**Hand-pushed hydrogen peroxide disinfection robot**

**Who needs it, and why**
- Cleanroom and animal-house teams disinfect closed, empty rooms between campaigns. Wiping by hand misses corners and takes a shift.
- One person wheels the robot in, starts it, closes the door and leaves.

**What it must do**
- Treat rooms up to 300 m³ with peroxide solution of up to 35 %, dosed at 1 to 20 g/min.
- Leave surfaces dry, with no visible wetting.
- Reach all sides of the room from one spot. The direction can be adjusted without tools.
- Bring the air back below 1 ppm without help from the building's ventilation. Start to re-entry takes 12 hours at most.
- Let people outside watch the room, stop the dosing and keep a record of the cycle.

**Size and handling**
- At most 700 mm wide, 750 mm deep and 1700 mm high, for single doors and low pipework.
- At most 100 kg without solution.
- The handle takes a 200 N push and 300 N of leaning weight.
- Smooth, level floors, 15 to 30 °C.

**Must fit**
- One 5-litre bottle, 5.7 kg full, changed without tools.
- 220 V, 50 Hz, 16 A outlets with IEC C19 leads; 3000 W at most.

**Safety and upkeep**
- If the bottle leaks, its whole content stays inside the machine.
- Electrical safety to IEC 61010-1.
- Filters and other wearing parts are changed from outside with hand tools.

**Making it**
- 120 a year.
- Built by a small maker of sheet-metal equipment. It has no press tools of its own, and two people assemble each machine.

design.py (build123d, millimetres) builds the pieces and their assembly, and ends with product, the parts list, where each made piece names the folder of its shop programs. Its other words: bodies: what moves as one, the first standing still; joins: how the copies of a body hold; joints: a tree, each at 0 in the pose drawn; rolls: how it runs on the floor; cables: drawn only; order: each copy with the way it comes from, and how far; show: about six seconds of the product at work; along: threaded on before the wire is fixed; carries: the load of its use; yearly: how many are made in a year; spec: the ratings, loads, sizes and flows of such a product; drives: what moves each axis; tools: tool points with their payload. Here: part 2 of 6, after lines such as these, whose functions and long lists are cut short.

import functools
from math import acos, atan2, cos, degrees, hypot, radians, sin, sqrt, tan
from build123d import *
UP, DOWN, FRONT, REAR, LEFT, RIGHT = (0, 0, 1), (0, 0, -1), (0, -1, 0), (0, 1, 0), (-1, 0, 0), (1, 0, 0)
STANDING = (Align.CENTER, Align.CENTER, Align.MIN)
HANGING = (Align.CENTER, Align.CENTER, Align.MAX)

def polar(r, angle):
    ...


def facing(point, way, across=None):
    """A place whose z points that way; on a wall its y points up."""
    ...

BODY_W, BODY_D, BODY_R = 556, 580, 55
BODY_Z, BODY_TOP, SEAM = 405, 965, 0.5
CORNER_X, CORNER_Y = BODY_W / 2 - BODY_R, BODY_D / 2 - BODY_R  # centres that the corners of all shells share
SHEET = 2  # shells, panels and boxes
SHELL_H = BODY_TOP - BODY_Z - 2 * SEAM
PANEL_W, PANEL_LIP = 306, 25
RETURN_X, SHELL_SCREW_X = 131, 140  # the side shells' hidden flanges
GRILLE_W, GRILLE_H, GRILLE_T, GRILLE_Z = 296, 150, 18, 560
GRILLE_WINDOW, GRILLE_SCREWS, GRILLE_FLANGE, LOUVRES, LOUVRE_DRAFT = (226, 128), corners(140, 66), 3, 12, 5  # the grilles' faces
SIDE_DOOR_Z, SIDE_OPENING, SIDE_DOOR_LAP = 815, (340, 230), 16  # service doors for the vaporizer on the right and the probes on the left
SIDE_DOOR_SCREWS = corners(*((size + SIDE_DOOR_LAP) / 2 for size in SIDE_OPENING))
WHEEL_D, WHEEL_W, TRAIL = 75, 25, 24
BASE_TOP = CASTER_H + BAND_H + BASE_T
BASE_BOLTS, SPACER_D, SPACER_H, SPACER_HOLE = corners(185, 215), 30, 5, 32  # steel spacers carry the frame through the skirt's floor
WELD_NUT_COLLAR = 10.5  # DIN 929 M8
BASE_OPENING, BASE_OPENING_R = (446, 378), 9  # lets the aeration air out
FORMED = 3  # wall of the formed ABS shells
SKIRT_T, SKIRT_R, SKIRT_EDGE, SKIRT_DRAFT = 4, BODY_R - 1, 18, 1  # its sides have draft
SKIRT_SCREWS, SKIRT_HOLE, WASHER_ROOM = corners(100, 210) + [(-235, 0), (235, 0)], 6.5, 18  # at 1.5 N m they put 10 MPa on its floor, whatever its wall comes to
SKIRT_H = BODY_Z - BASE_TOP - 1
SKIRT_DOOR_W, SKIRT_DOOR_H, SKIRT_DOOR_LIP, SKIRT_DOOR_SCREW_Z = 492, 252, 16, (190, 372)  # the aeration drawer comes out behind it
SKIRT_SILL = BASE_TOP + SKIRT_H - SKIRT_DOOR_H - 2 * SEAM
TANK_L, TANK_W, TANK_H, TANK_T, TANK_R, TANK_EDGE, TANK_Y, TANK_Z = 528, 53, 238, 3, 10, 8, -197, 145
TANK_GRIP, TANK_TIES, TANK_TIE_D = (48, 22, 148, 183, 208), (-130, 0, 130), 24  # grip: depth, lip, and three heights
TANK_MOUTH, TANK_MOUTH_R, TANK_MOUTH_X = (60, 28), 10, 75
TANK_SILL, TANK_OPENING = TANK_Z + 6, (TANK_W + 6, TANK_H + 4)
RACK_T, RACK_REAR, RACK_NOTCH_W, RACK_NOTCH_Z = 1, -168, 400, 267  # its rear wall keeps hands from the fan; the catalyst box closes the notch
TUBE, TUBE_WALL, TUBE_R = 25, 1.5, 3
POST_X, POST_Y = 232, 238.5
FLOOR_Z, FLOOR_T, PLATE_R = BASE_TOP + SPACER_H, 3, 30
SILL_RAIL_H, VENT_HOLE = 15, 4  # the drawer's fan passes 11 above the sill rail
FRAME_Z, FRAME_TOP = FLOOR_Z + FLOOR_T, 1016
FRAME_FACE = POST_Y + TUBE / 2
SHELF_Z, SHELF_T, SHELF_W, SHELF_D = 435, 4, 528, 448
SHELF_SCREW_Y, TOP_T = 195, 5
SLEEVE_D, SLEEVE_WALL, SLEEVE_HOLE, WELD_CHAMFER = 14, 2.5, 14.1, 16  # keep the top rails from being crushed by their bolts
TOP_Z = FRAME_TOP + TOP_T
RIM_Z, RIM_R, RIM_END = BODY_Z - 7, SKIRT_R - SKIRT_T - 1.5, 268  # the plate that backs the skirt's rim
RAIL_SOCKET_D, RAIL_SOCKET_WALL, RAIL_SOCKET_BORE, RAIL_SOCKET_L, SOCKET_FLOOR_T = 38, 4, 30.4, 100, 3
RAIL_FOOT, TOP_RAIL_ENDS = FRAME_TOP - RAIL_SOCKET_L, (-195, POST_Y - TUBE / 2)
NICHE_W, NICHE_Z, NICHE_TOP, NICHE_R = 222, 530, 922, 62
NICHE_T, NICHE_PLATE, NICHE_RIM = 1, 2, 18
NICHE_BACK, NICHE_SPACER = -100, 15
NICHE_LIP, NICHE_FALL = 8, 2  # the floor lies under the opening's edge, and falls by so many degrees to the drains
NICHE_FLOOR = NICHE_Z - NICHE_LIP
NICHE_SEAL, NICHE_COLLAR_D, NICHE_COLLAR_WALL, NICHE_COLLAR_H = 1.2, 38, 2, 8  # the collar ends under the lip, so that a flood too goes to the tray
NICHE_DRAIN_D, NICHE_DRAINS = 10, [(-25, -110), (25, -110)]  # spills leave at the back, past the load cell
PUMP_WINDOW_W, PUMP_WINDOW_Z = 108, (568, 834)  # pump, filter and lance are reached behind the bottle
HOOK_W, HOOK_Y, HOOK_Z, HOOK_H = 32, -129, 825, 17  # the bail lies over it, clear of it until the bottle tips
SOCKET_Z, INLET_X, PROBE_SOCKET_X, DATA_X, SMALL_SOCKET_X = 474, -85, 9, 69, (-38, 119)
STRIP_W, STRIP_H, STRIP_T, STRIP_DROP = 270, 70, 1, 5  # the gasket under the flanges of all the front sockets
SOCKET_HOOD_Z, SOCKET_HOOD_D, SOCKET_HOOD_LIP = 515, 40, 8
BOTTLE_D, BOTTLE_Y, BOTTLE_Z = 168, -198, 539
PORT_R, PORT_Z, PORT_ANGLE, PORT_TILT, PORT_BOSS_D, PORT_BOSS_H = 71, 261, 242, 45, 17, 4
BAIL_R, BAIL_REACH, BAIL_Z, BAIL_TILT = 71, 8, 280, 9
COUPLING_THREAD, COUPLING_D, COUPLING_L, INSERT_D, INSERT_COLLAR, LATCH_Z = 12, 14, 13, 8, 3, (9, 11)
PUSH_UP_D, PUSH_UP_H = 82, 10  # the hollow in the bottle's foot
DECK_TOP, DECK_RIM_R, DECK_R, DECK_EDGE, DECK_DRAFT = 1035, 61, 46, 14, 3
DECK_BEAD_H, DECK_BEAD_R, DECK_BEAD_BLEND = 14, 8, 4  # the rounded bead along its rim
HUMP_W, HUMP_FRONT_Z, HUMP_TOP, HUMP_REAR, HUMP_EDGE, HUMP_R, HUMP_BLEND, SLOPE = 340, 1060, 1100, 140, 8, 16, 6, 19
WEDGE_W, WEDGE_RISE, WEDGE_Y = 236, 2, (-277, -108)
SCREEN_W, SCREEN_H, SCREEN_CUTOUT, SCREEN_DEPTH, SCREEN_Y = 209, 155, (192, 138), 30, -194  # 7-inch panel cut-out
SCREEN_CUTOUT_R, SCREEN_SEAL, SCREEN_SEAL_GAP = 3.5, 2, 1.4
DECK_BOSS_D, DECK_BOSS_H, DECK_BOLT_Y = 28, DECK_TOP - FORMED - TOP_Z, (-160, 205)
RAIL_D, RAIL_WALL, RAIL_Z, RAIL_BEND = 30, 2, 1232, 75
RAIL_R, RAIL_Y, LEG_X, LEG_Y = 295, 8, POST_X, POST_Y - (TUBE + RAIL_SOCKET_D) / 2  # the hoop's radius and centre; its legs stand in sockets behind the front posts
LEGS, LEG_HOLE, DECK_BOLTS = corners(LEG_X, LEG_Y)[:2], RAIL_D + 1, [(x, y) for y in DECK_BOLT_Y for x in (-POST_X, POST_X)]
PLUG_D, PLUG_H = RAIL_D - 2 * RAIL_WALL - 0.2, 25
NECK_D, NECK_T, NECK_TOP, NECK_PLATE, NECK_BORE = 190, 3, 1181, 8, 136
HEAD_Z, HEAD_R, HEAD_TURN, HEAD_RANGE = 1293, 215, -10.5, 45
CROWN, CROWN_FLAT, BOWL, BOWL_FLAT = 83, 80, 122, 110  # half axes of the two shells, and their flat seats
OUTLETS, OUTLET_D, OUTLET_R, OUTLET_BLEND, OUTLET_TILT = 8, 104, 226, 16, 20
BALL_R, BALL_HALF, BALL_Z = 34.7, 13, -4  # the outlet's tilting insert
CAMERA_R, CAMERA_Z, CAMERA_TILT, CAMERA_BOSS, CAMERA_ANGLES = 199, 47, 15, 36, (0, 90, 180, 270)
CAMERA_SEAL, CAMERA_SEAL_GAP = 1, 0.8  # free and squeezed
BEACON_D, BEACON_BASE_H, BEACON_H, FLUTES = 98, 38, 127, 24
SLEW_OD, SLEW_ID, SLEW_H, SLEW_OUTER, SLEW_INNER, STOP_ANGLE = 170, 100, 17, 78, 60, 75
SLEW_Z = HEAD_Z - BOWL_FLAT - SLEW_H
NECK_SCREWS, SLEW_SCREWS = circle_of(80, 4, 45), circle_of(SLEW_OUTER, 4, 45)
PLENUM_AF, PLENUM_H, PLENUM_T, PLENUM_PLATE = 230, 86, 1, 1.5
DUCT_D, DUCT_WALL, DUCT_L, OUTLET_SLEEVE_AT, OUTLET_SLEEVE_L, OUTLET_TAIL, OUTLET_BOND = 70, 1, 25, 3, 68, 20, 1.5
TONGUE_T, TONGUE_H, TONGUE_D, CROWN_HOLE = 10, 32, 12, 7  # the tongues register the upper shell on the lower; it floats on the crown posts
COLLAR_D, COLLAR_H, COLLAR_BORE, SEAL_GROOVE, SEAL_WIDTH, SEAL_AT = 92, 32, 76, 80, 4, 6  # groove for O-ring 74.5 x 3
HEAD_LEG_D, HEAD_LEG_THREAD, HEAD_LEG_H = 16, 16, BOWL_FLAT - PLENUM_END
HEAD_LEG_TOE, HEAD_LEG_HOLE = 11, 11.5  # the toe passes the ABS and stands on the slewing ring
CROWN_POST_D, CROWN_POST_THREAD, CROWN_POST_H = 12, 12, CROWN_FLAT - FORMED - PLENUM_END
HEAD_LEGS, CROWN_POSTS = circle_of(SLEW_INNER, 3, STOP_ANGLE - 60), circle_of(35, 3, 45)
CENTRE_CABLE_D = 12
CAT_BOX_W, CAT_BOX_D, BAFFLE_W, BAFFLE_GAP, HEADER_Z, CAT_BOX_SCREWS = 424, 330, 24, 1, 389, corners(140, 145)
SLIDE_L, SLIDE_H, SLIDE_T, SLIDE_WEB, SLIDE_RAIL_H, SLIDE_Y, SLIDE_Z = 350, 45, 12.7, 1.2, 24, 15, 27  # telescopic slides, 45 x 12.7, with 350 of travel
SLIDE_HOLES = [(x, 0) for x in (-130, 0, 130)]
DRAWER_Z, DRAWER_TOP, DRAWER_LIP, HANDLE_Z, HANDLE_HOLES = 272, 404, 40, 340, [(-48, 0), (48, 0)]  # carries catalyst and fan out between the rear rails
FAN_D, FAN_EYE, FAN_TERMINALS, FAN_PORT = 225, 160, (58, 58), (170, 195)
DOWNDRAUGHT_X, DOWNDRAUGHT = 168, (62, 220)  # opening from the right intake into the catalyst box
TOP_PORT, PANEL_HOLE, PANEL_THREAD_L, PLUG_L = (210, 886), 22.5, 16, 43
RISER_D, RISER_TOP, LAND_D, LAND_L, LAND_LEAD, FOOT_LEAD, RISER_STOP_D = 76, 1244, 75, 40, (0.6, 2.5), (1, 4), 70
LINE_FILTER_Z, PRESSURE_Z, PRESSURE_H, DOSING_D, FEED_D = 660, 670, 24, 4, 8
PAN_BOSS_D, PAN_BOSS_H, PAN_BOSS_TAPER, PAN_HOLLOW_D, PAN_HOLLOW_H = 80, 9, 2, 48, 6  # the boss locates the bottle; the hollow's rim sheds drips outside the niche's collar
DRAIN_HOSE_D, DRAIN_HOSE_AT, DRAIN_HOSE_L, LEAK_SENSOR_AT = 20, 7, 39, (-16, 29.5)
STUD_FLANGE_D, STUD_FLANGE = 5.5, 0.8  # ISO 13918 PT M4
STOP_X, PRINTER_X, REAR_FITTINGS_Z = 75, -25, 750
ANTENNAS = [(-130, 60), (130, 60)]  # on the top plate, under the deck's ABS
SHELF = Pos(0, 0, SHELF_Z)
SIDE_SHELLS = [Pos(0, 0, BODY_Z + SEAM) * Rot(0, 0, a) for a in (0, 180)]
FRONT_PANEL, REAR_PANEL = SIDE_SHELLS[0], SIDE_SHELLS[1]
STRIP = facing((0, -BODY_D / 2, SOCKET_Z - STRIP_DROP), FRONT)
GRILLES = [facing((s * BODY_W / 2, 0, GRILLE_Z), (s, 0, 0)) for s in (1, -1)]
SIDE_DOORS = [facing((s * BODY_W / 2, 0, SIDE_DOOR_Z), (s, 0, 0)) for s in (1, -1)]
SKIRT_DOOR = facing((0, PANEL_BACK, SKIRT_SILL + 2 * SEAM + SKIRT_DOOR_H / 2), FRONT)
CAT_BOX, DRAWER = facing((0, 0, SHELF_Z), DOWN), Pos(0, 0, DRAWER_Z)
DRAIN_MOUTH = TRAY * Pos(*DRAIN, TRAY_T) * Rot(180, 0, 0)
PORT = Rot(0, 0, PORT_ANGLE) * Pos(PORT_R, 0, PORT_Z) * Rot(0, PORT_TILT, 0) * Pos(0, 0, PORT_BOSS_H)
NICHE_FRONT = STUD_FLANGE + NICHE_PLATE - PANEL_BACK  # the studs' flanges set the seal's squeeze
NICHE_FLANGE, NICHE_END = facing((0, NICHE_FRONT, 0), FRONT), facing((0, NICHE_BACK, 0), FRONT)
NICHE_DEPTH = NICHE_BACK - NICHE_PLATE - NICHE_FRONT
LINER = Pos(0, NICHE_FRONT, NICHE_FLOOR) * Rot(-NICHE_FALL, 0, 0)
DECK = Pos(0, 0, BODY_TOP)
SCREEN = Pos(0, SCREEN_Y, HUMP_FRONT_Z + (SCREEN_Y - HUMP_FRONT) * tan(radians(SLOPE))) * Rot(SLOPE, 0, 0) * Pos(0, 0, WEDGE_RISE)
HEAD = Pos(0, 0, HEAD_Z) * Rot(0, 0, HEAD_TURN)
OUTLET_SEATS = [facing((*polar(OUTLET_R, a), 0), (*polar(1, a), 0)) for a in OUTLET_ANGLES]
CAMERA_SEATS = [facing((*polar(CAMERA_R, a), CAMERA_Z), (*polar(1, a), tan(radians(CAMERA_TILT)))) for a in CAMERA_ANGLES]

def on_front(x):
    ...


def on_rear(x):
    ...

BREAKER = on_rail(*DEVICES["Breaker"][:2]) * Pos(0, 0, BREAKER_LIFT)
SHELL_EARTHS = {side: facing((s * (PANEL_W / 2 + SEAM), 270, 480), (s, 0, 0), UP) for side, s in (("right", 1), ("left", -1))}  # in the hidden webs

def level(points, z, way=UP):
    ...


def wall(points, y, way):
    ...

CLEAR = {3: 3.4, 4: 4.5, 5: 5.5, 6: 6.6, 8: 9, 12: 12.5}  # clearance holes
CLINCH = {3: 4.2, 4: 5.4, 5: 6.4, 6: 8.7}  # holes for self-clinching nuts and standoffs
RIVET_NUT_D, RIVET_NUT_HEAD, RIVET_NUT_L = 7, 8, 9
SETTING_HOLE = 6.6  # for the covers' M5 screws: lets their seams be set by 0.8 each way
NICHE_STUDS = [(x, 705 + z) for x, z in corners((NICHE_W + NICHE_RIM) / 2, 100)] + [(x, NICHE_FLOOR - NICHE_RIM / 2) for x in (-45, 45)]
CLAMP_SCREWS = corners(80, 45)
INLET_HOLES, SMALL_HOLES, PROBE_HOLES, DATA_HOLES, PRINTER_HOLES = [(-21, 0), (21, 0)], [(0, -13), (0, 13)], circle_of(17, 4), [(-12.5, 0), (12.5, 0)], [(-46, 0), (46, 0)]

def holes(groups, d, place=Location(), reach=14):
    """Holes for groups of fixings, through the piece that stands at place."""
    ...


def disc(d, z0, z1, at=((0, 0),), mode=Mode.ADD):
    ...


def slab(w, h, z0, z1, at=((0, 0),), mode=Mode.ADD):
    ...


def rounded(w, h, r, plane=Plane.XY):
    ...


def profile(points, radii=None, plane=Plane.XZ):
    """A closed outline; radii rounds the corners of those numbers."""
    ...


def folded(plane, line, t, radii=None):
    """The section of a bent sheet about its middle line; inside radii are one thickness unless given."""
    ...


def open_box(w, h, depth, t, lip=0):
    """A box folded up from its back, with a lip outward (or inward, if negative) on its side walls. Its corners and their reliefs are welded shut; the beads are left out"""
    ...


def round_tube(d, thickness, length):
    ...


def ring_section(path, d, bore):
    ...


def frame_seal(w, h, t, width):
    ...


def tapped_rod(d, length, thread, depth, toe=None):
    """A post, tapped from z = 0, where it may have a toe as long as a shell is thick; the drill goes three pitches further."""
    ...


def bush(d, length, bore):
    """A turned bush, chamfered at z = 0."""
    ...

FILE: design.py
def make_caster_wheel():
    r, w = WHEEL_D / 2, WHEEL_W / 2
    with BuildPart() as wheel:
        revolve(profile([(4.05, -w - 1.8), (10, -w - 1.8), (12, -w + 4), (25, -w + 4), (27, -w), (r, -w), (r, w), (27, w), (25, w - 4), (12, w - 4), (10, w + 1.8), (4.05, w + 1.8)], {5: 7, 6: 7}), Axis.Z)
    return wheel.part


def make_caster_pedal():
    with BuildPart() as pedal:
        extrude(folded(Plane.YZ, [(-3, 0), (-22, -1), (-28, -6), (-42, -4)], 2), WHEEL_W / 2 + 1.8, both=True)
        with BuildSketch(Plane.YZ):
            Circle(4)
            with Locations((-14, -6)):  # the shoe, which the pedal puts on the tread
                Rectangle(6, 11.4)
            Circle(2, mode=Mode.SUBTRACT)
        extrude(amount=WHEEL_W / 2 + 1.8, both=True)
        extrude(folded(Plane.YZ, [(-29, -5.86), (-42, -4)], 2), 19, both=True)
    return pedal.part


# ---------------------------------------------------------------- skirt, shells, panels and niche


def skirt_form(t, beyond=0):
    """The skirt's outer body, t under its skin."""
    r = SKIRT_R - t - (SKIRT_H - t) * tan(radians(SKIRT_DRAFT))
    with BuildPart() as form:
        extrude(rounded(2 * (CORNER_X + r), 2 * (CORNER_Y + r), r, Plane.XY.offset(t)), SKIRT_H - t + beyond, taper=-SKIRT_DRAFT)
        fillet(form.edges().group_by(Axis.Z)[0], SKIRT_EDGE - t)
    return form.part


def make_skirt():
    outside, inside = skirt_form(0), skirt_form(SKIRT_T, 1)
    with BuildPart() as skirt:
        add(outside)
        add(inside, mode=Mode.SUBTRACT)
        extrude(rounded(*BASE_OPENING, BASE_OPENING_R), SKIRT_T, mode=Mode.SUBTRACT)
        disc(SPACER_HOLE, 0, SKIRT_T, BASE_BOLTS, Mode.SUBTRACT)
        disc(SKIRT_HOLE, 0, SKIRT_T, SKIRT_SCREWS, Mode.SUBTRACT)
        extrude(rounded(SKIRT_DOOR_W + 4 * SEAM, 2 * SKIRT_DOOR_H, 6, Plane(facing((0, FRAME_FACE, SKIRT_SILL - BASE_TOP + SKIRT_DOOR_H - 2), REAR))), BODY_R, mode=Mode.SUBTRACT)
        extrude(rounded(*TANK_OPENING, 6, Plane(facing((CORNER_X, TANK_Y, TANK_SILL - BASE_TOP + TANK_OPENING[1] / 2), RIGHT))), BODY_R, mode=Mode.SUBTRACT)
    return skirt.part


def tank_form(t):
    """The catch tank's outer body, t under its skin. Its right end has a hook for the fingers, and hollow ties keep its sides from bulging."""
    x, (depth, lip, low, middle, high), w = TANK_L / 2, TANK_GRIP, TANK_W / 2 - t
    points = [(-x, 0), (x, 0), (x, low), (x - depth, low), (x - depth, high), (x - lip, high), (x - lip, middle), (x, middle), (x, TANK_H), (-x, TANK_H)]
    side = profile(points, dict.fromkeys(range(len(points)), TANK_R))
    with BuildPart() as form:
        with BuildSketch(Plane.XZ):
            add(Plane.XZ.location.inverse() * side)
            offset(amount=-t)
            with Locations(*[(at, TANK_H / 2) for at in TANK_TIES]):
                Circle(TANK_TIE_D / 2 + t, mode=Mode.SUBTRACT)
        extrude(amount=w, both=True)
        fillet(form.faces().filter_by(Axis.Y).edges(), TANK_EDGE - t)
    return form.part


def make_catch_tank():
    outside, inside = tank_form(0), tank_form(TANK_T)
    with BuildPart() as tank:
        add(outside)
        add(inside, mode=Mode.SUBTRACT)
        extrude(rounded(*TANK_MOUTH, TANK_MOUTH_R, Plane((TANK_MOUTH_X, 0, TANK_H))), -TANK_T, mode=Mode.SUBTRACT)
    return tank.part


def make_tank_rack():
    front, rear, floor = TUBE / 2 - POST_Y + RACK_T / 2, RACK_REAR - RACK_T / 2, TANK_Z - RACK_T / 2
    with BuildPart() as rack:
        extrude(folded(Plane.YZ, [(front, FRAME_Z + TUBE - TUBE_R), (front, floor), (rear, floor), (rear, SHELF_Z - TUBE)], RACK_T), TANK_L / 2, both=True)
        extrude(rounded(RACK_NOTCH_W, 2 * (SHELF_Z - RACK_NOTCH_Z), 8, Plane(facing((0, rear, SHELF_Z), REAR))), RACK_T, both=True, mode=Mode.SUBTRACT)
        slab(TANK_L - 2 * POST_X - TUBE + 4, 2 * RACK_T, RIM_Z - 1, SHELF_Z, [(s * TANK_L / 2, rear) for s in (-1, 1)], Mode.SUBTRACT)  # clears the rim plate
    return rack.part


def make_skirt_door():
    with BuildPart() as door:
        open_box(SKIRT_DOOR_W, SKIRT_DOOR_H, SKIRT_DOOR_LIP, SHEET)
        holes(["skirt door"], SETTING_HOLE, SKIRT_DOOR)
    return door.part


def make_side_shell():
    x, y, web, back = (BODY_W - SHEET) / 2, (BODY_D - SHEET) / 2, (PANEL_W + SHEET) / 2 + SEAM, FRAME_FACE + SHEET / 2
    half = [(RETURN_X, -back), (web, -back), (web, -y), (x, -y)]
    line = half + [(u, -v) for u, v in half[::-1]]
    with BuildPart() as shell:
        extrude(folded(Plane.XY, line, SHEET, {3: BODY_R - SHEET, 4: BODY_R - SHEET}), SHELL_H, dir=UP)
        extrude(rounded(*GRILLE_WINDOW, 6, Plane(SIDE_SHELLS[0].inverse() * GRILLES[0])), -SHEET, mode=Mode.SUBTRACT)
        holes(["shell front", "shell rear"], SETTING_HOLE, SIDE_SHELLS[0], 4)
        extrude(rounded(*SIDE_OPENING, 12, Plane(SIDE_SHELLS[0].inverse() * SIDE_DOORS[0])), -SHEET, mode=Mode.SUBTRACT)
        holes(["right grille"], SETTING_HOLE, SIDE_SHELLS[0])
        holes(["right door"], CLINCH[4], SIDE_SHELLS[0])
        for side, place in zip(SHELL_EARTHS, SIDE_SHELLS):
            holes([f"{side} earth stud"], 4, place, 4)
    return shell.part


def make_side_door():
    with BuildPart() as door:
        extrude(rounded(*(size + 2 * SIDE_DOOR_LAP for size in SIDE_OPENING), 8), SHEET)
        disc(CLEAR[4], 0, SHEET, SIDE_DOOR_SCREWS, Mode.SUBTRACT)
    return door.part


def louvre_row(tooth, width, bays):
    """A tooth for each louvre, in bays of that width at the flange, with draft on their cheeks."""
    h, draft = GRILLE_WINDOW[1], GRILLE_T * tan(radians(2))
    with BuildPart() as row:
        for k in range(LOUVRES):
            extrude(profile([(h * (k / LOUVRES - 0.5) + y, z) for y, z in tooth], plane=Plane.YZ), GRILLE_W / 2, both=True)
        with BuildSketch(Plane.XZ):
            with Locations(*[(x, 0) for x in bays]):
                Polygon((-width / 2, 0), (width / 2, 0), (width / 2 - draft, GRILLE_T), (draft - width / 2, GRILLE_T), align=None)
        extrude(amount=GRILLE_H / 2, both=True, mode=Mode.INTERSECT)
    return row.part


def louvre_rooms():
    (w, h), top = GRILLE_WINDOW, GRILLE_T - 2
    return louvre_row([(0, 0), (h / LOUVRES - 1.2, 0), (top * tan(radians(LOUVRE_DRAFT)), top)], w / 3 - 1.5, (-w / 3, 0, w / 3))


def make_grille():
    (w, h), tip = GRILLE_WINDOW, GRILLE_T * tan(radians(LOUVRE_DRAFT))
    hoods, rooms = louvre_row([(0, 0), (h / LOUVRES + 1.5, 0), (tip + 1.3, GRILLE_T), (tip, GRILLE_T)], w + 3.5, (0,)), louvre_rooms()
    with BuildPart() as grille:
        extrude(rounded(GRILLE_W, GRILLE_H, 8), GRILLE_FLANGE)
        add(hoods)
        add(rooms, mode=Mode.SUBTRACT)
        disc(CLEAR[5], 0, GRILLE_FLANGE, GRILLE_SCREWS, Mode.SUBTRACT)
    return grille.part


def niche_outline(grow, plane, floor=NICHE_Z, top=NICHE_TOP):
    r = NICHE_W / 2 + grow
    with BuildSketch(plane) as outline:
        with Locations((0, floor - grow)):
            Rectangle(2 * r, top - floor + 2 * grow - r, align=(Align.CENTER, Align.MIN))
        fillet(outline.vertices().group_by(Axis.Y)[0], NICHE_R + grow)
        with Locations((0, top - NICHE_W / 2)):
            Circle(r)
    return outline.sketch


def panel_blank():
    x, y = (PANEL_W - SHEET) / 2, (BODY_D - SHEET) / 2
    extrude(folded(Plane.XY, [(-x, PANEL_LIP - y), (-x, -y), (x, -y), (x, PANEL_LIP - y)], SHEET), SHELL_H, dir=UP)


def socket_openings(place):
    with BuildSketch(Plane(place.inverse() * on_front(0))) as openings:
        with Locations((INLET_X, 0)):
            RectangleRounded(32.5, 25, 2)  # IEC 60320 C20
        with Locations((PROBE_SOCKET_X, 0)):
            Circle(11.5)
        with Locations((DATA_X, 0)):
            RectangleRounded(20.5, 11.4, 2)  # DE-9, IEC 60807-3, front-mounted
            SlotCenterToCenter(2 * DATA_HOLES[1][0], CLEAR[3])
        with Locations(*[(x, 0) for x in SMALL_SOCKET_X]):
            Circle(8)
    extrude(openings.sketch, -STRIP_T - SHEET, mode=Mode.SUBTRACT)
    holes(["black sockets", "metal sockets"], CLEAR[3], place, 6)


def make_front_panel():
    with BuildPart() as panel:
        panel_blank()
        extrude(niche_outline(0, Plane(FRONT_PANEL.inverse() * facing((0, -BODY_D / 2, 0), FRONT))), SHEET, dir=REAR, mode=Mode.SUBTRACT)
        socket_openings(FRONT_PANEL)
    return panel.part


def make_socket_gasket():
    with BuildPart() as gasket:
        extrude(rounded(STRIP_W, STRIP_H, 3), STRIP_T)
        socket_openings(STRIP)
    return gasket.part


def make_socket_hood():
    y = SHEET / 2 - SOCKET_HOOD_D
    with BuildPart() as hood:
        extrude(folded(Plane.YZ, [(0, 0), (y, 0), (y, -SOCKET_HOOD_LIP)], SHEET), STRIP_W / 2, both=True)
    return hood.part


def make_rear_panel():
    with BuildPart() as panel:
        panel_blank()
        with BuildSketch(Plane(REAR_PANEL.inverse() * on_rear(PRINTER_X))):
            RectangleRounded(77, 57, 2)
        with BuildSketch(Plane(REAR_PANEL.inverse() * BREAKER * Pos(0, 0, BODY_D / 2 - BREAKER.position.Y))):
            RectangleRounded(38, 46, 1)  # DIN 43880, two modules
        with BuildSketch(Plane(REAR_PANEL.inverse() * on_rear(STOP_X))):
            Circle(PANEL_HOLE / 2)  # IEC 60947-5-1, 22.5
        extrude(amount=-SHEET, mode=Mode.SUBTRACT)
        holes(["rear panel"], SETTING_HOLE, REAR_PANEL, 6)
        holes(["printer", "windows"], CLEAR[3], REAR_PANEL, 8)
    return panel.part


def liner_sleeve():
    """The liner before its ends are cut to the fall. Its floor lies at z = 0."""
    top, start = NICHE_TOP - NICHE_FLOOR, Plane.XZ.offset(NICHE_RIM)
    with BuildPart() as sleeve:
        extrude(niche_outline(NICHE_T, start, 0, top), NICHE_DEPTH + 2 * NICHE_RIM, dir=REAR)
        extrude(niche_outline(0, start, 0, top), NICHE_DEPTH + 2 * NICHE_RIM, dir=REAR, mode=Mode.SUBTRACT)
        slab(4 * NICHE_T, 2 * NICHE_DEPTH, 140, 140 + SEAM, [(NICHE_W / 2, NICHE_DEPTH / 2)], Mode.SUBTRACT)  # welded seam
        disc(NICHE_COLLAR_D - 2 * NICHE_COLLAR_WALL, -NICHE_T, 0, [(0, BOTTLE_Y - NICHE_FRONT)], Mode.SUBTRACT)
        disc(NICHE_DRAIN_D, -NICHE_T, 0, [(x, y - NICHE_FRONT) for x, y in NICHE_DRAINS], Mode.SUBTRACT)
    return sleeve.part


def make_niche_liner():
    sleeve, front = liner_sleeve(), Plane(LINER.inverse() * NICHE_FLANGE)
    with BuildPart() as liner:
        add(sleeve)
        split(bisect_by=front, keep=Keep.BOTTOM)
        split(bisect_by=front.offset(-NICHE_DEPTH), keep=Keep.TOP)
    return liner.part


def make_niche_collar():
    return round_tube(NICHE_COLLAR_D, NICHE_COLLAR_WALL, NICHE_COLLAR_H)


def niche_rim(t, hole):
    extrude(niche_outline(NICHE_RIM, Plane.XY, NICHE_FLOOR), t)
    extrude(niche_outline(0, Plane.XY), t, mode=Mode.SUBTRACT)
    disc(hole, 0, t, NICHE_STUDS, Mode.SUBTRACT)


def make_niche_flange():
    with BuildPart() as flange:
        niche_rim(NICHE_PLATE, CLEAR[4])
    return flange.part


def make_niche_seal():
    with BuildPart() as seal:
        niche_rim(NICHE_SEAL, STUD_FLANGE_D + 1)
    return seal.part


def make_niche_back():
    (low, high), t, out = PUMP_WINDOW_Z, NICHE_PLATE, NICHE_BACK - HOOK_Y
    fall = NICHE_DEPTH * tan(radians(NICHE_FALL))
    with BuildPart() as back:
        extrude(niche_outline(4, Plane.XY, NICHE_FLOOR - fall, NICHE_TOP - fall), t)
        extrude(rounded(PUMP_WINDOW_W, high - low, 6, Plane((0, (low + high) / 2, 0))), t, mode=Mode.SUBTRACT)
        extrude(folded(Plane.YZ, [(high, t / 2), (HOOK_Z, t / 2), (HOOK_Z, out), (HOOK_Z + HOOK_H, out)], t), HOOK_W / 2, both=True)
        holes(["niche"], SETTING_HOLE, NICHE_END)
    return back.part


# ---------------------------------------------------------------- sockets and bottle


def make_mains_inlet():
    with BuildPart() as inlet:
        with BuildSketch():
            RectangleRounded(36, 31, 3)
            SlotOverall(50, 16)
        extrude(amount=2)
        extrude(rounded(32, 24.5, 2), -24)
        extrude(rounded(28.5, 21, 3, Plane.XY.offset(2)), -20, mode=Mode.SUBTRACT)
        slab(5, 2, -18, -4, [(-6.5, -4), (6.5, -4), (0, 4)])
        disc(CLEAR[3], 0, 2, INLET_HOLES, Mode.SUBTRACT)
    return inlet.part


def make_small_socket():
    with BuildPart() as socket:
        extrude(profile([(0, -21), (13, 0), (0, 21), (-13, 0)], {0: 4, 1: 9, 2: 4, 3: 9}, Plane.XY), 2, dir=UP)
        disc(17, 2, 7)
        disc(15.5, -20, 0)
        disc(10, -5, 7, mode=Mode.SUBTRACT)
        disc(CLEAR[3], 0, 2, SMALL_HOLES, Mode.SUBTRACT)
    return socket.part


def make_loop_plug():
    with BuildPart() as plug:
        revolve(profile([(0, -4), (5.02, -4), (5.02, 7), (7, 7), (7, 11), (0, 11)], {4: 1.5}), Axis.Z)
    return plug.part


def make_probe_socket():
    with BuildPart() as socket:
        with BuildSketch():
            RectangleRounded(32, 32, 4, rotation=45)
        extrude(amount=2)
        revolve(profile([(0, -18), (11, -18), (11, 2), (12, 2), (12, 6), (13.5, 6), (13.5, 18), (0, 18)], {6: 2}), Axis.Z)  # with its dust cap on
        disc(CLEAR[3], 0, 2, PROBE_HOLES, Mode.SUBTRACT)
    return socket.part


def make_data_socket():
    with BuildPart() as socket:
        extrude(rounded(31, 12.5, 1.5), 2)
        extrude(rounded(19.3, 10.7, 2), -12)
        extrude(profile([(-7.5, -4), (7.5, -4), (9, 4), (-9, 4)], dict.fromkeys(range(4), 2), Plane.XY), 7, dir=UP)
        disc(1.2, 2, 7, [(2.77 * (k / 2 - 2), 1.4 * (-1) ** k) for k in range(9)], Mode.SUBTRACT)
        disc(CLEAR[3], 0, 2, DATA_HOLES, Mode.SUBTRACT)
    return socket.part


def make_jack_post():
    with BuildPart() as post:
        with BuildSketch():
            RegularPolygon(2.375, 6, major_radius=False)
            Circle(1.42, mode=Mode.SUBTRACT)  # 4-40 UNC
        extrude(amount=5)
        disc(3, -8, 0)
    return post.part


def bottle_profile(t):
    r, hollow = BOTTLE_D / 2 - t, PUSH_UP_D / 2 + t
    return profile([(0, PUSH_UP_H + t), (hollow - PAN_BOSS_TAPER, PUSH_UP_H + t), (hollow, t), (r, t), (r, 245 - t / 3), (62 - t, 272 - t / 3), (62 - t, 284 - t), (50 - t, 284 - t), (50 - t, 323 + t), (0, 323 + t)],
                   {3: 22 - t, 4: 50 - t})


def make_bottle():
    with BuildPart() as bottle:
        revolve(bottle_profile(0), Axis.Z)
        slab(12, 10, 270, 286, [(-65, 0), (65, 0)])
        with Locations(PORT):
            Cylinder(PORT_BOSS_D / 2, 2 * PORT_BOSS_H, align=HANGING)
        revolve(bottle_profile(1.5), Axis.Z, mode=Mode.SUBTRACT)
        with Locations(PORT):
            Hole(COUPLING_THREAD / 2, 3 * PORT_BOSS_H)
    return bottle.part


def make_bottle_cap():
    with BuildPart() as cap:
        revolve(profile([(50, 0), (54, 0), (54, 40), (0, 40), (0, 37), (50, 37)], {2: 4}), Axis.Z)
        with PolarLocations(54, 24):
            Box(2.4, 4, 32, align=STANDING)
    return cap.part


def make_bottle_bail():
    with BuildPart() as bail:
        with Locations((0, BAIL_REACH, 0)):
            Cylinder(BAIL_R + 3, 8, arc_size=180, align=(Align.CENTER, Align.MIN, Align.CENTER))
            Cylinder(BAIL_R, 8, arc_size=180, align=(Align.CENTER, Align.MIN, Align.CENTER), mode=Mode.SUBTRACT)
        slab(3, BAIL_REACH + 5, -4, 4, [(s * (BAIL_R + 1.5), (BAIL_REACH - 5) / 2) for s in (1, -1)])
    return bail.part


def make_dip_tube():
    foot, (tail, knee) = Vector(*polar(55, PORT_ANGLE), 4), ((PORT * Pos(0, 0, -z)).position for z in (8, 36))
    with BuildPart() as tube:
        with BuildLine() as path:
            FilletPolyline(foot, foot + Vector(0, 0, 45), knee - Vector(0, 0, 100), knee, tail, radius=30)
        sweep(ring_section(path.wire(), FEED_D, 5), path.wire())
        disc(FEED_D + 2, foot.Z, foot.Z + 20, [(foot.X, foot.Y)])  # the strainer's mesh is left out
        disc(5, foot.Z, foot.Z + 20, [(foot.X, foot.Y)], Mode.SUBTRACT)
    return tube.part


# Each half of the coupling has a valve that the other opens; valves, vent and O-rings are left out
def make_bottle_coupling():
    r, bore, (low, high) = COUPLING_D / 2, INSERT_D / 2 + 0.05, LATCH_Z
    tail = facing((0, 0, -7), DOWN) * barb(5, 12)
    with BuildPart() as body:
        with BuildSketch():
            RegularPolygon(r, 6, major_radius=False)
        extrude(amount=4)
        disc(COUPLING_D, 4, COUPLING_L)
        disc(COUPLING_THREAD, -7, 0)
        slab(4, 8, low - 2, COUPLING_L, [(r + 1, 0)])  # the latch's thumb button
        add(tail)
        revolve(profile([(0, -19), (1.8, -19), (1.8, 2), (bore, 2), (bore, low), (bore - 0.45, low), (bore, high), (bore, COUPLING_L), (0, COUPLING_L)]), Axis.Z, mode=Mode.SUBTRACT)
    return body.part

def make_coupling_insert():
    r, nose, (low, high) = INSERT_D / 2, 3 - COUPLING_L, (z - COUPLING_L for z in LATCH_Z)
    tail = Pos(0, 0, INSERT_COLLAR) * barb(5, 12)
    with BuildPart() as insert:
        revolve(profile([(0, nose), (r - 0.8, nose), (r, nose + 2), (r, low), (r - 0.5, low), (r - 0.5, high), (r, high), (r, 0), (r + 2, 0), (r + 2, INSERT_COLLAR), (0, INSERT_COLLAR)]), Axis.Z)
        add(tail)
        disc(3.6, nose, INSERT_COLLAR + 12, mode=Mode.SUBTRACT)
    return insert.part


# ---------------------------------------------------------------- deck, screen and rail


@functools.cache
def deck_form(t, beyond=0):
    """The deck's outer body, t under its skin, from its rim up."""
    top, lean = DECK_TOP - BODY_TOP, tan(radians(DECK_DRAFT))
    r_at = lambda z: DECK_R + (top - z) * lean
    line = [(DECK_RIM_R + beyond * lean, -beyond), (DECK_RIM_R - DECK_BEAD_H * lean, DECK_BEAD_H), (r_at(DECK_BEAD_H + 2), DECK_BEAD_H + 2), (DECK_R, top)]
    line = [(r - t, z - t * drop) for (r, z), drop in zip(line, (0, 0.85, 0.85, 1))]
    rim = profile([(0, -beyond), *line, (0, top - t)], {2: DECK_BEAD_R - t, 3: DECK_BEAD_BLEND + t, 4: DECK_EDGE - t}, Plane.XZ)
    slope = Plane(DECK.inverse() * SCREEN)
    front = -CORNER_Y - r_at(40) + t
    with BuildPart() as quarter:
        revolve(rim.moved(Pos(CORNER_X, CORNER_Y)), Axis((CORNER_X, CORNER_Y, 0), UP), 90)
        extrude(rim.moved(Pos(CORNER_X, 0)), CORNER_Y, dir=REAR)
        extrude(rim.moved(Pos(0, CORNER_Y) * Rot(0, 0, 90)), CORNER_X, dir=RIGHT)
        slab(CORNER_X, CORNER_Y, -beyond, top - t, [(CORNER_X / 2, CORNER_Y / 2)])
        mirror(about=Plane.YZ)
        mirror(about=Plane.XZ)
    with BuildPart() as hump:
        x, rear = HUMP_W / 2 + 2 - t, HUMP_REAR - t
        plan = profile([(-x, front), (x, front), (x, rear), (-x, rear)], {0: HUMP_R - t, 1: HUMP_R - t, 2: 70 - t, 3: 70 - t}, Plane.XY.offset(40))
        extrude(plan, HUMP_TOP - BODY_TOP - 40 - t, taper=DECK_DRAFT)
        split(bisect_by=slope.offset(-WEDGE_RISE - t), keep=Keep.BOTTOM)
        fillet(hump.faces().filter_by(lambda f: f.normal_at().Z > 0.9).edges(), HUMP_EDGE - t)
    with BuildPart() as wedge:
        plane = Plane((0, sum(WEDGE_Y) / 2, 80))
        extrude(rounded(WEDGE_W - 2 * t, WEDGE_Y[1] - WEDGE_Y[0] - 2 * t, 10 - t, plane), 90, taper=DECK_DRAFT)
        split(bisect_by=slope.offset(-t), keep=Keep.BOTTOM)
        fillet(wedge.faces().sort_by(Axis.Z)[-1].edges(), 5 - t)
    with BuildPart() as form:
        add([quarter.part, hump.part, wedge.part])
        foot = form.edges().filter_by_position(Axis.Z, top - t - 0.01, top - t + 0.01).filter_by_position(Axis.X, -x, x).filter_by_position(Axis.Y, front + 2 * HUMP_R, rear)
        fillet(foot, HUMP_BLEND + t)
    return form.part


def make_deck():
    outside, inside = deck_form(0), deck_form(FORMED, 1)
    with BuildPart() as deck:
        add(outside)
        add(inside, mode=Mode.SUBTRACT)
        extrude(rounded(*SCREEN_CUTOUT, SCREEN_CUTOUT_R, Plane(DECK.inverse() * SCREEN)), 5, both=True, mode=Mode.SUBTRACT)
        disc(NECK_D + 2, HUMP_TOP - BODY_TOP - 6, HUMP_TOP - BODY_TOP + 1, mode=Mode.SUBTRACT)
        disc(LEG_HOLE, 0, DECK_TOP - BODY_TOP, LEGS, Mode.SUBTRACT)
    return deck.part


def make_screen():
    with BuildPart() as screen:
        extrude(rounded(SCREEN_W, SCREEN_H, 4), 5)
        extrude(rounded(SCREEN_CUTOUT[0] - 1, SCREEN_CUTOUT[1] - 1, 4), -SCREEN_DEPTH)
        extrude(rounded(180, 122, 2, Plane.XY.offset(5)), -1, mode=Mode.SUBTRACT)
        disc(4, -SCREEN_DEPTH, -SCREEN_DEPTH + 9, CLAMP_SCREWS, Mode.SUBTRACT)
    return screen.part


def make_screen_seal():
    return frame_seal(SCREEN_W - 2, SCREEN_H - 2, SCREEN_SEAL, 7)


def make_screen_frame():
    with BuildPart() as frame:
        extrude(rounded(180, 122, 2), 1.2)
        slab(154, 87, 0, 1.2, [(0, 3)], Mode.SUBTRACT)
    return frame.part


def make_screen_glass():
    with BuildPart() as glass:
        slab(154, 87, 0, 0.8, [(0, 3)])
    return glass.part


def make_screen_clamp():
    with BuildPart() as clamp:
        extrude(folded(Plane.XZ, [(-9, -SHEET / 2), (22, -SHEET / 2), (22, SCREEN_DEPTH - SCREEN_SEAL_GAP - FORMED)], SHEET), 10, both=True)
        disc(CLEAR[4], -SHEET, 0, mode=Mode.SUBTRACT)
    return clamp.part


def rail_run():
    """The angle by which the rail runs outward from a leg, and how far, until it meets the hoop."""
    reach = hypot(LEG_X, LEG_Y + RAIL_Y)
    return degrees(atan2(LEG_Y + RAIL_Y, LEG_X) - acos(RAIL_R / reach)), sqrt(reach ** 2 - RAIL_R ** 2)


def make_push_rail():
    (splay, run), height = rail_run(), RAIL_Z - RAIL_FOOT
    ends = [(s * (LEG_X + run * sin(radians(splay))), run * cos(radians(splay)) - LEG_Y, height) for s in (1, -1)]
    with BuildPart() as rail:
        with BuildLine() as path:
            FilletPolyline((LEG_X, -LEG_Y, 0), (LEG_X, -LEG_Y, height), ends[0], radius=RAIL_BEND)
            ThreePointArc(ends[0], (0, RAIL_Y + RAIL_R, height), ends[1])
            FilletPolyline(ends[1], (-LEG_X, -LEG_Y, height), (-LEG_X, -LEG_Y, 0), radius=RAIL_BEND)
        sweep(ring_section(path.wire(), RAIL_D, RAIL_D - 2 * RAIL_WALL), path.wire())
    return rail.part


def make_rail_plug():
    return bush(PLUG_D, PLUG_H, 8)


def make_deck_boss():
    return bush(DECK_BOSS_D, DECK_BOSS_H, 8)


# ---------------------------------------------------------------- neck and head


def make_neck():
    with BuildPart() as neck:
        disc(NECK_D, 0, NECK_TOP - TOP_Z)
        disc(NECK_D - 2 * NECK_T, 0, NECK_TOP - TOP_Z, mode=Mode.SUBTRACT)
        slab(SEAM, 4 * NECK_T, 0, NECK_TOP - TOP_Z, [(0, NECK_D / 2)], Mode.SUBTRACT)  # welded seam, at the rear
    return neck.part


def camera_boss(t):
    with BuildPart() as boss:
        with BuildSketch(Plane.XY.offset(-t)):
            with Locations((0, -12)):
                SlotCenterToCenter(24, CAMERA_BOSS - 2 * t, rotation=90)
        extrude(amount=-70, taper=-4)
        fillet(boss.edges().group_by(Axis.Z)[-1], FORMED + 0.5 - t)
    return boss.part


@functools.cache
def head_form(t, upper, reach=OUTLET_R):
    """The head's body with the upper or the lower shell's curve on both sides of the seam, t under its skin, with its outlet bosses out to reach."""
    half_axis, flat = (CROWN, CROWN_FLAT) if upper else (BOWL, BOWL_FLAT)
    bosses = [seat * camera_boss(t) for seat in CAMERA_SEATS if upper]
    with BuildPart() as form:
        with BuildSketch(Plane.XZ):
            Ellipse(HEAD_R - t, half_axis - t)
            Rectangle(HEAD_R, 2 * (flat - t), align=(Align.MIN, Align.CENTER), mode=Mode.INTERSECT)
        revolve(axis=Axis.Z)
        with BuildSketch(*[Plane(seat).offset(reach - OUTLET_R) for seat in OUTLET_SEATS]):
            Circle(OUTLET_D / 2 - t)
        extrude(amount=120 - reach)
        fillet(form.edges().filter_by(GeomType.BSPLINE).filter_by(lambda e: 150 < hypot(e.center().X, e.center().Y) < HEAD_R + 5), OUTLET_BLEND + t)
        for boss in bosses:
            add(boss)
    return form.part


def make_upper_head_shell():
    outside, inside = head_form(0, True), head_form(FORMED, True, OUTLET_R + 1)
    with BuildPart() as shell:
        add(outside)
        add(inside, mode=Mode.SUBTRACT)
        split(bisect_by=Plane.XY.offset(SEAM / 2), keep=Keep.TOP)
        with Locations(*CAMERA_SEATS):
            Hole(CLEAR[12] / 2, 6)
        holes(["beacon"], CROWN_HOLE, HEAD)
        disc(CENTRE_CABLE_D, 0, CROWN, mode=Mode.SUBTRACT)
    return shell.part


def make_lower_head_shell():
    outside, inside = head_form(0, False), head_form(FORMED, False, OUTLET_R + 1)
    with BuildPart() as shell:
        add(outside)
        add(inside, mode=Mode.SUBTRACT)
        split(bisect_by=Plane.XY.offset(-SEAM / 2), keep=Keep.BOTTOM)
        holes(["head"], HEAD_LEG_HOLE, HEAD, 30)
        disc(SLEW_ID, -BOWL, 0, mode=Mode.SUBTRACT)
    return shell.part


def make_seam_tongue():  # its edge follows the inside of both shells
    r, z = HEAD_R - FORMED - 0.15, TONGUE_H / 2
    upper, lower = ([(r * sqrt(1 - (h / (axis - FORMED)) ** 2), h) for h in (s * z / 2, s * z)] for s, axis in ((1, CROWN), (-1, BOWL)))
    with BuildPart() as tongue:
        with BuildSketch():
            with BuildLine():
                ThreePointArc((r, 0), *upper)
                ThreePointArc((r, 0), *lower)
                Polyline(upper[1], (r - TONGUE_D, z), (r - TONGUE_D, -z), lower[1])
            make_face()
        extrude(amount=TONGUE_T)
    return tongue.part


def make_outlet_housing():
    r, seat, tail, back = OUTLET_D / 2, OUTLET_D / 2 - FORMED - OUTLET_BOND, DUCT_D / 2, PLENUM_AF / 2 + OUTLET_SLEEVE_AT + OUTLET_SLEEVE_L - OUTLET_R
    end = back - OUTLET_TAIL
    with BuildPart() as housing:
        revolve(profile([(35, 11), (43, 11), (r - 1, 5), (r - 1, 0), (seat, 0), (seat, -11), (seat - 1, -12), (38, -12), (38, back + 1), (tail, back + 1), (tail, end + 3), (tail - 1, end),
                         (tail - 2, end), (tail - 2, back + 4), (35, back + 9)], {2: 4}), Axis.Z)
        with Locations(Pos(0, 0, BALL_Z) * Rot(0, 90, 0)):
            Cylinder(2.05, 76, mode=Mode.SUBTRACT)
        stop = BALL_Z - sqrt(BALL_R ** 2 - BALL_HALF ** 2) * sin(radians(OUTLET_TILT)) - BALL_HALF * cos(radians(OUTLET_TILT))
        slab(8, 12, stop - 2, stop, [(0, -30), (0, 30)])  # the insert's rim meets these lugs
    return housing.part


def make_outlet_ring():
    with BuildPart() as ring:
        revolve(profile([(33, 0), (42.5, 0), (41.5, 3), (34, 3)], {2: 1.5, 3: 1.5}), Axis.Z)
    return ring.part


def make_outlet_insert():
    with BuildPart() as insert:
        with BuildSketch(Plane.XZ):
            Circle(BALL_R)
            with Locations((40, 0)):
                Rectangle(20, 2 * BALL_HALF, mode=Mode.INTERSECT)
        revolve(axis=Axis.Z)
        for y in (-21, -10.5, 0, 10.5, 21):
            slab(2 * sqrt(31 ** 2 - y ** 2), 2, -6, BALL_HALF, [(0, y)])
        slab(1.5, 57, -12, 6, [(-11, 0), (11, 0)])
        for s in (1, -1):
            with Locations(facing((s * 33, 0, 0), (s, 0, 0))):
                Cylinder(2, 4.8, align=STANDING)
    return insert.part


def make_outlet_tab():
    with BuildPart() as tab:
        with BuildSketch():
            SlotOverall(26, 5)
        extrude(amount=5)
    return tab.part


def make_camera():
    with BuildPart() as camera:
        revolve(profile([(0, -22), (6, -22), (6, 0), (15, 0), (15, 12), (9, 16), (6, 16), (5, 13), (0, 13)], {4: 4}), Axis.Z)
    return camera.part


def make_camera_seal():
    return round_tube(28, 8, CAMERA_SEAL)


def make_camera_lens():
    with BuildPart() as lens:
        revolve(profile([(0, 0), (4, 0), (4, 1), (2, 2.5), (0, 3)]), Axis.Z)
    return lens.part


def make_beacon_base():
    r = BEACON_D / 2
    with BuildPart() as base:
        revolve(profile([(0, 0), (r, 0), (r, BEACON_BASE_H), (r - 1, BEACON_BASE_H), (r - 1, BEACON_BASE_H + 6), (r - 0.5, BEACON_BASE_H + 6), (r - 1.2, BEACON_BASE_H + 10),
                         (r - 4, BEACON_BASE_H + 10), (r - 4, 3), (18, 3), (18, 95), (0, 95)]), Axis.Z)
        disc(CLEAR[4], 0, 3, CROWN_POSTS, Mode.SUBTRACT)
    return base.part


def make_beacon_lens():
    r, h = BEACON_D / 2, BEACON_H - BEACON_BASE_H
    with BuildPart() as lens:
        revolve(profile([(r - 0.5, 0), (r + 2.5, 0), (r + 2.5, 12), (r, 14), (r - 2, h), (0, h), (0, h - 2), (r - 4, h - 2), (r - 2.5, 11), (r - 0.45, 11), (r - 0.45, 5.95), (r - 0.95, 5.95)], {4: 5, 7: 3}), Axis.Z)
        with Locations(*[Rot(0, 0, 360 * k / FLUTES) * facing((r + 1.4, 0, 16), (-2, 0, h - 14)) for k in range(FLUTES)]):
            Cylinder(2, h - 16, align=STANDING, mode=Mode.SUBTRACT)
    return lens.part


def make_neck_foot():
    with BuildPart() as foot:
        disc(NECK_D - 2 * NECK_T - 0.4, 0, NECK_PLATE)
        disc(NECK_BORE, 0, NECK_PLATE, mode=Mode.SUBTRACT)
        holes(["neck"], 5, Pos(0, 0, TOP_Z))
    return foot.part


def make_neck_cap():
    tooth = 2 * (SLEW_INNER * sin(radians(60 - HEAD_RANGE)) - 4.25)  # two of the head's screws meet it
    with BuildPart() as cap:
        with BuildSketch():
            Circle(NECK_D / 2 - NECK_T - 0.2)
            Circle(NECK_BORE / 2, mode=Mode.SUBTRACT)
            with Locations(polar(SLEW_INNER + 4, STOP_ANGLE)):
                RectangleRounded(20, tooth, 2, rotation=STOP_ANGLE)
        extrude(amount=NECK_PLATE)
        holes(["slewing ring"], 5, Pos(0, 0, SLEW_Z - NECK_PLATE), 20)
    return cap.part


def make_slewing_outer():
    with BuildPart() as ring:
        revolve(profile([(70, 0), (SLEW_OD / 2, 0), (SLEW_OD / 2, 14), (70, 14), (70, 10.05), (72.05, 10.05), (72.05, 4.95), (70, 4.95)]), Axis.Z)
        disc(CLEAR[5], 0, 8, SLEW_SCREWS, Mode.SUBTRACT)
        disc(9.5, 8, 14, SLEW_SCREWS, Mode.SUBTRACT)
    return ring.part


def make_slewing_inner():
    with BuildPart() as ring:
        revolve(profile([(SLEW_ID / 2, 1), (69.9, 1), (69.9, 5), (72, 5), (72, 10), (69.9, 10), (69.9, SLEW_H), (SLEW_ID / 2, SLEW_H)]), Axis.Z)
        disc(CLEAR[5], 0, SLEW_H, HEAD_LEGS, Mode.SUBTRACT)
    return ring.part


def make_plenum_wall():  # half of the octagon
    points = [Vector(polar((PLENUM_AF - PLENUM_T) / 2 / cos(radians(180 / OUTLETS)), 360 * k / OUTLETS)) for k in range(OUTLETS // 2 + 1)]
    line = [points[0] + (points[1] - points[0]).normalized() * 0.25, *points[1:-1], points[-1] + (points[-2] - points[-1]).normalized() * 0.25]  # the halves meet in corner welds
    with BuildPart() as half:
        extrude(folded(Plane.XY, line, PLENUM_T), PLENUM_H / 2, both=True)
        with Locations(*[p * Pos(0, 0, PLENUM_AF / 2 - OUTLET_R) for p in OUTLET_SEATS[:OUTLETS // 2]]):
            Hole(DUCT_D / 2 - DUCT_WALL, 3)
    return half.part


def make_plenum_lid():
    with BuildPart() as lid:
        with BuildSketch() as outline:
            RegularPolygon(PLENUM_AF / 2 + 3, OUTLETS, major_radius=False)
            fillet(outline.vertices(), 5)
        extrude(amount=PLENUM_PLATE)
    return lid.part


def make_plenum_floor():
    lid = make_plenum_lid()
    with BuildPart() as floor:
        add(lid)
        disc(RISER_STOP_D, 0, PLENUM_PLATE, mode=Mode.SUBTRACT)
    return floor.part


def make_outlet_duct():
    return round_tube(DUCT_D, DUCT_WALL, DUCT_L)


def make_plenum_collar():
    r, groove, z = COLLAR_BORE / 2, SEAL_GROOVE / 2, SEAL_AT
    with BuildPart() as collar:
        revolve(profile([(r + 1, 0), (COLLAR_D / 2, 0), (COLLAR_D / 2, COLLAR_H), (r, COLLAR_H), (r, z + SEAL_WIDTH), (groove, z + SEAL_WIDTH), (groove, z), (r, z), (r, 2.5)]), Axis.Z)
    return collar.part


def make_head_leg():
    return tapped_rod(HEAD_LEG_D, HEAD_LEG_H, 5, HEAD_LEG_THREAD, HEAD_LEG_TOE)


def make_crown_post():
    return tapped_rod(CROWN_POST_D, CROWN_POST_H, 4, CROWN_POST_THREAD)


def make_head_seal():
    with BuildPart() as seal:
        Torus((LAND_D + SEAL_GROOVE) / 4, 1.5)
    return seal.part


# ---------------------------------------------------------------- frame, all


def deck_plate(t):
    extrude(rounded(2 * (CORNER_X + PLATE_R), 2 * (CORNER_Y + PLATE_R), PLATE_R), t)


def make_floor_plate():
    with BuildPart() as floor:
        deck_plate(FLOOR_T)
        with BuildSketch():
            with GridLocations(160, 10, 2, 24):  # exhaust slots, too narrow for a finger
                SlotOverall(148, 5)
            with Locations(*SKIRT_SCREWS):
                Circle(WASHER_ROOM / 2)
        extrude(amount=FLOOR_T, mode=Mode.SUBTRACT)
        holes(["base"], WELD_NUT_COLLAR, Pos(0, 0, FLOOR_Z))
    return floor.part


def make_rim_plate():
    with BuildPart() as plate:
        with BuildSketch():
            RectangleRounded(2 * (CORNER_X + RIM_R), 2 * (CORNER_Y + RIM_R), RIM_R)
            with Locations((0, -FRAME_FACE)):
                RectangleRounded(2 * POST_X + TUBE, BODY_D, 2, align=(Align.CENTER, Align.MIN), mode=Mode.SUBTRACT)
            with Locations((0, RIM_END)):
                Rectangle(BODY_W, BODY_R, align=(Align.CENTER, Align.MIN), mode=Mode.SUBTRACT)
        extrude(amount=SHEET)
    return plate.part


def square_tube(plane, length, h=TUBE):
    extrude(rounded(TUBE, h, TUBE_R, plane), length / 2, both=True)
    extrude(rounded(TUBE - 2 * TUBE_WALL, h - 2 * TUBE_WALL, TUBE_R - TUBE_WALL, plane), length / 2, both=True, mode=Mode.SUBTRACT)


def make_post():
    with BuildPart() as post:
        square_tube(Plane.XY, FRAME_TOP - FRAME_Z)
        with Locations(*wall([(0, z - (FRAME_Z + FRAME_TOP) / 2) for z in SKIRT_DOOR_SCREW_Z], TUBE / 2, REAR)):  # in the front posts they only vent the welds
            CounterSinkHole(RIVET_NUT_D / 2, RIVET_NUT_HEAD / 2, TUBE / 2, 90)
    return post.part


def make_shelf_rail():
    with BuildPart() as rail:
        square_tube(Plane.XZ, 2 * POST_Y - TUBE)
        with Locations(*level([(0, -SHELF_SCREW_Y), (0, SHELF_SCREW_Y)], TUBE / 2)):
            CounterSinkHole(RIVET_NUT_D / 2, RIVET_NUT_HEAD / 2, TUBE / 2, 90)
    return rail.part


def make_top_rail():
    front, rear = TOP_RAIL_ENDS
    with BuildPart() as rail:
        square_tube(Plane.XZ.offset(-(front + rear) / 2), rear - front)
        disc(RAIL_SOCKET_D, -TUBE, TUBE, [(0, -LEG_Y)], Mode.SUBTRACT)  # coped to the rail's socket
        with Locations(*[p for s in (1, -1) for p in level([(0, y) for y in DECK_BOLT_Y], s * TUBE / 2, (0, 0, s))]):
            CounterSinkHole(SLEEVE_HOLE / 2, WELD_CHAMFER / 2, TUBE / 2, 90)  # the welds are dressed flush
    return rail.part


def make_rail_socket():
    r, bore = RAIL_SOCKET_D / 2, RAIL_SOCKET_BORE / 2
    with BuildPart() as socket:
        revolve(profile([(bore, 0), (r, 0), (r, RAIL_SOCKET_L), (bore + 1, RAIL_SOCKET_L), (bore, RAIL_SOCKET_L - 1)]), Axis.Z)
    return socket.part


def make_socket_floor():
    return round_tube(RAIL_SOCKET_D - 3, (RAIL_SOCKET_D - 3 - CLEAR[8]) / 2, SOCKET_FLOOR_T)


def make_crush_sleeve():
    return round_tube(SLEEVE_D, SLEEVE_WALL, TUBE)


def make_cross_rail():
    with BuildPart() as rail:
        square_tube(Plane.YZ, 2 * POST_X - TUBE)
        with Locations(*wall([(-SHELL_SCREW_X, 0), (SHELL_SCREW_X, 0)], -TUBE / 2, FRONT)):
            CounterSinkHole(RIVET_NUT_D / 2, RIVET_NUT_HEAD / 2, TUBE / 2, 90)
    return rail.part


def make_sill_rail():
    with BuildPart() as rail:
        square_tube(Plane.YZ, 2 * POST_X - TUBE, SILL_RAIL_H)
        with Locations((0, 0, SILL_RAIL_H / 2)):
            Hole(VENT_HOLE / 2, SILL_RAIL_H / 2)  # vents the welds
    return rail.part


SHELF_NUTS = ["mounts nuts", "aeration intake nuts", "gassing intake nuts", "bulkhead nuts", "box nuts", "frame earth nuts", "cell foot nuts"]


def make_shelf():
    with BuildPart() as shelf:
        with BuildSketch():
            RectangleRounded(SHELF_W, SHELF_D, 6)
            with Locations((DOWNDRAUGHT_X, 0)):
                RectangleRounded(*DOWNDRAUGHT, 8, mode=Mode.SUBTRACT)
            with Locations(FAN_PORT):
                Circle(PANEL_HOLE / 2, mode=Mode.SUBTRACT)
            with Locations((DRAIN_MOUTH.position.X, DRAIN_MOUTH.position.Y)):
                Circle(DRAIN_HOSE_D / 2 + 2, mode=Mode.SUBTRACT)
        extrude(amount=SHELF_T)
        holes(["shelf", "catalyst box"], CLEAR[5], SHELF)
        holes(SHELF_NUTS, CLINCH[5], SHELF)
    return shelf.part


def make_top_plate():
    with BuildPart() as plate:
        deck_plate(TOP_T)
        with BuildSketch():
            Circle(NECK_BORE / 2)
            with Locations((0, -175), (0, 175)):
                RectangleRounded(320, 120, 20)
        extrude(amount=TOP_T, mode=Mode.SUBTRACT)
        disc(CLEAR[8], 0, TOP_T, DECK_BOLTS, Mode.SUBTRACT)
        disc(LEG_HOLE, 0, TOP_T, LEGS, Mode.SUBTRACT)
        disc(CLEAR[12], 0, TOP_T, ANTENNAS, Mode.SUBTRACT)
        holes(["neck"], CLEAR[5], Pos(0, 0, FRAME_TOP))
    return plate.part


# ---------------------------------------------------------------- aeration circuit, all


def make_catalyst_box():
    """Hangs under the shelf. Its side walls carry the slides, and end in baffles under them; the drawer's lip laps its front wall, and the drawer's face its rear header."""
    depth = SHELF_Z - DRAWER_Z + BAFFLE_GAP + SHEET
    with BuildPart() as box:
        open_box(CAT_BOX_W, CAT_BOX_D, depth, SHEET, -BAFFLE_W)
        slab(CAT_BOX_W, SHEET, SHELF_Z - HEADER_Z, depth, [(0, (SHEET - CAT_BOX_D) / 2)], Mode.SUBTRACT)
        extrude(rounded(*DOWNDRAUGHT, 8, Plane((DOWNDRAUGHT_X, 0, 0))), SHEET, mode=Mode.SUBTRACT)
        holes(["catalyst box", "drawer"], CLINCH[5], CAT_BOX)
        holes(["slides"], CLINCH[4], CAT_BOX)
        holes(SHELF_NUTS, 11, CAT_BOX)
    return box.part


# The slides' balls, middle members, out-stops and release levers are left out
def make_drawer_slide():
    with BuildPart() as slide:
        slab(SLIDE_L, SLIDE_H, 0, SLIDE_T - SLIDE_WEB)
        slab(SLIDE_L, SLIDE_RAIL_H + 0.06, SLIDE_WEB, SLIDE_T, mode=Mode.SUBTRACT)
        disc(CLEAR[4], 0, SLIDE_WEB, SLIDE_HOLES, Mode.SUBTRACT)
    return slide.part


def make_slide_rail():
    y = (SLIDE_RAIL_H - SLIDE_WEB) / 2
    with BuildPart() as rail:
        extrude(folded(Plane.YZ, [(-y, 8), (-y, SLIDE_WEB / 2), (y, SLIDE_WEB / 2), (y, 8)], SLIDE_WEB), SLIDE_L / 2, both=True)
        disc(CLEAR[4], 0, SLIDE_WEB, SLIDE_HOLES, Mode.SUBTRACT)
    return rail.part
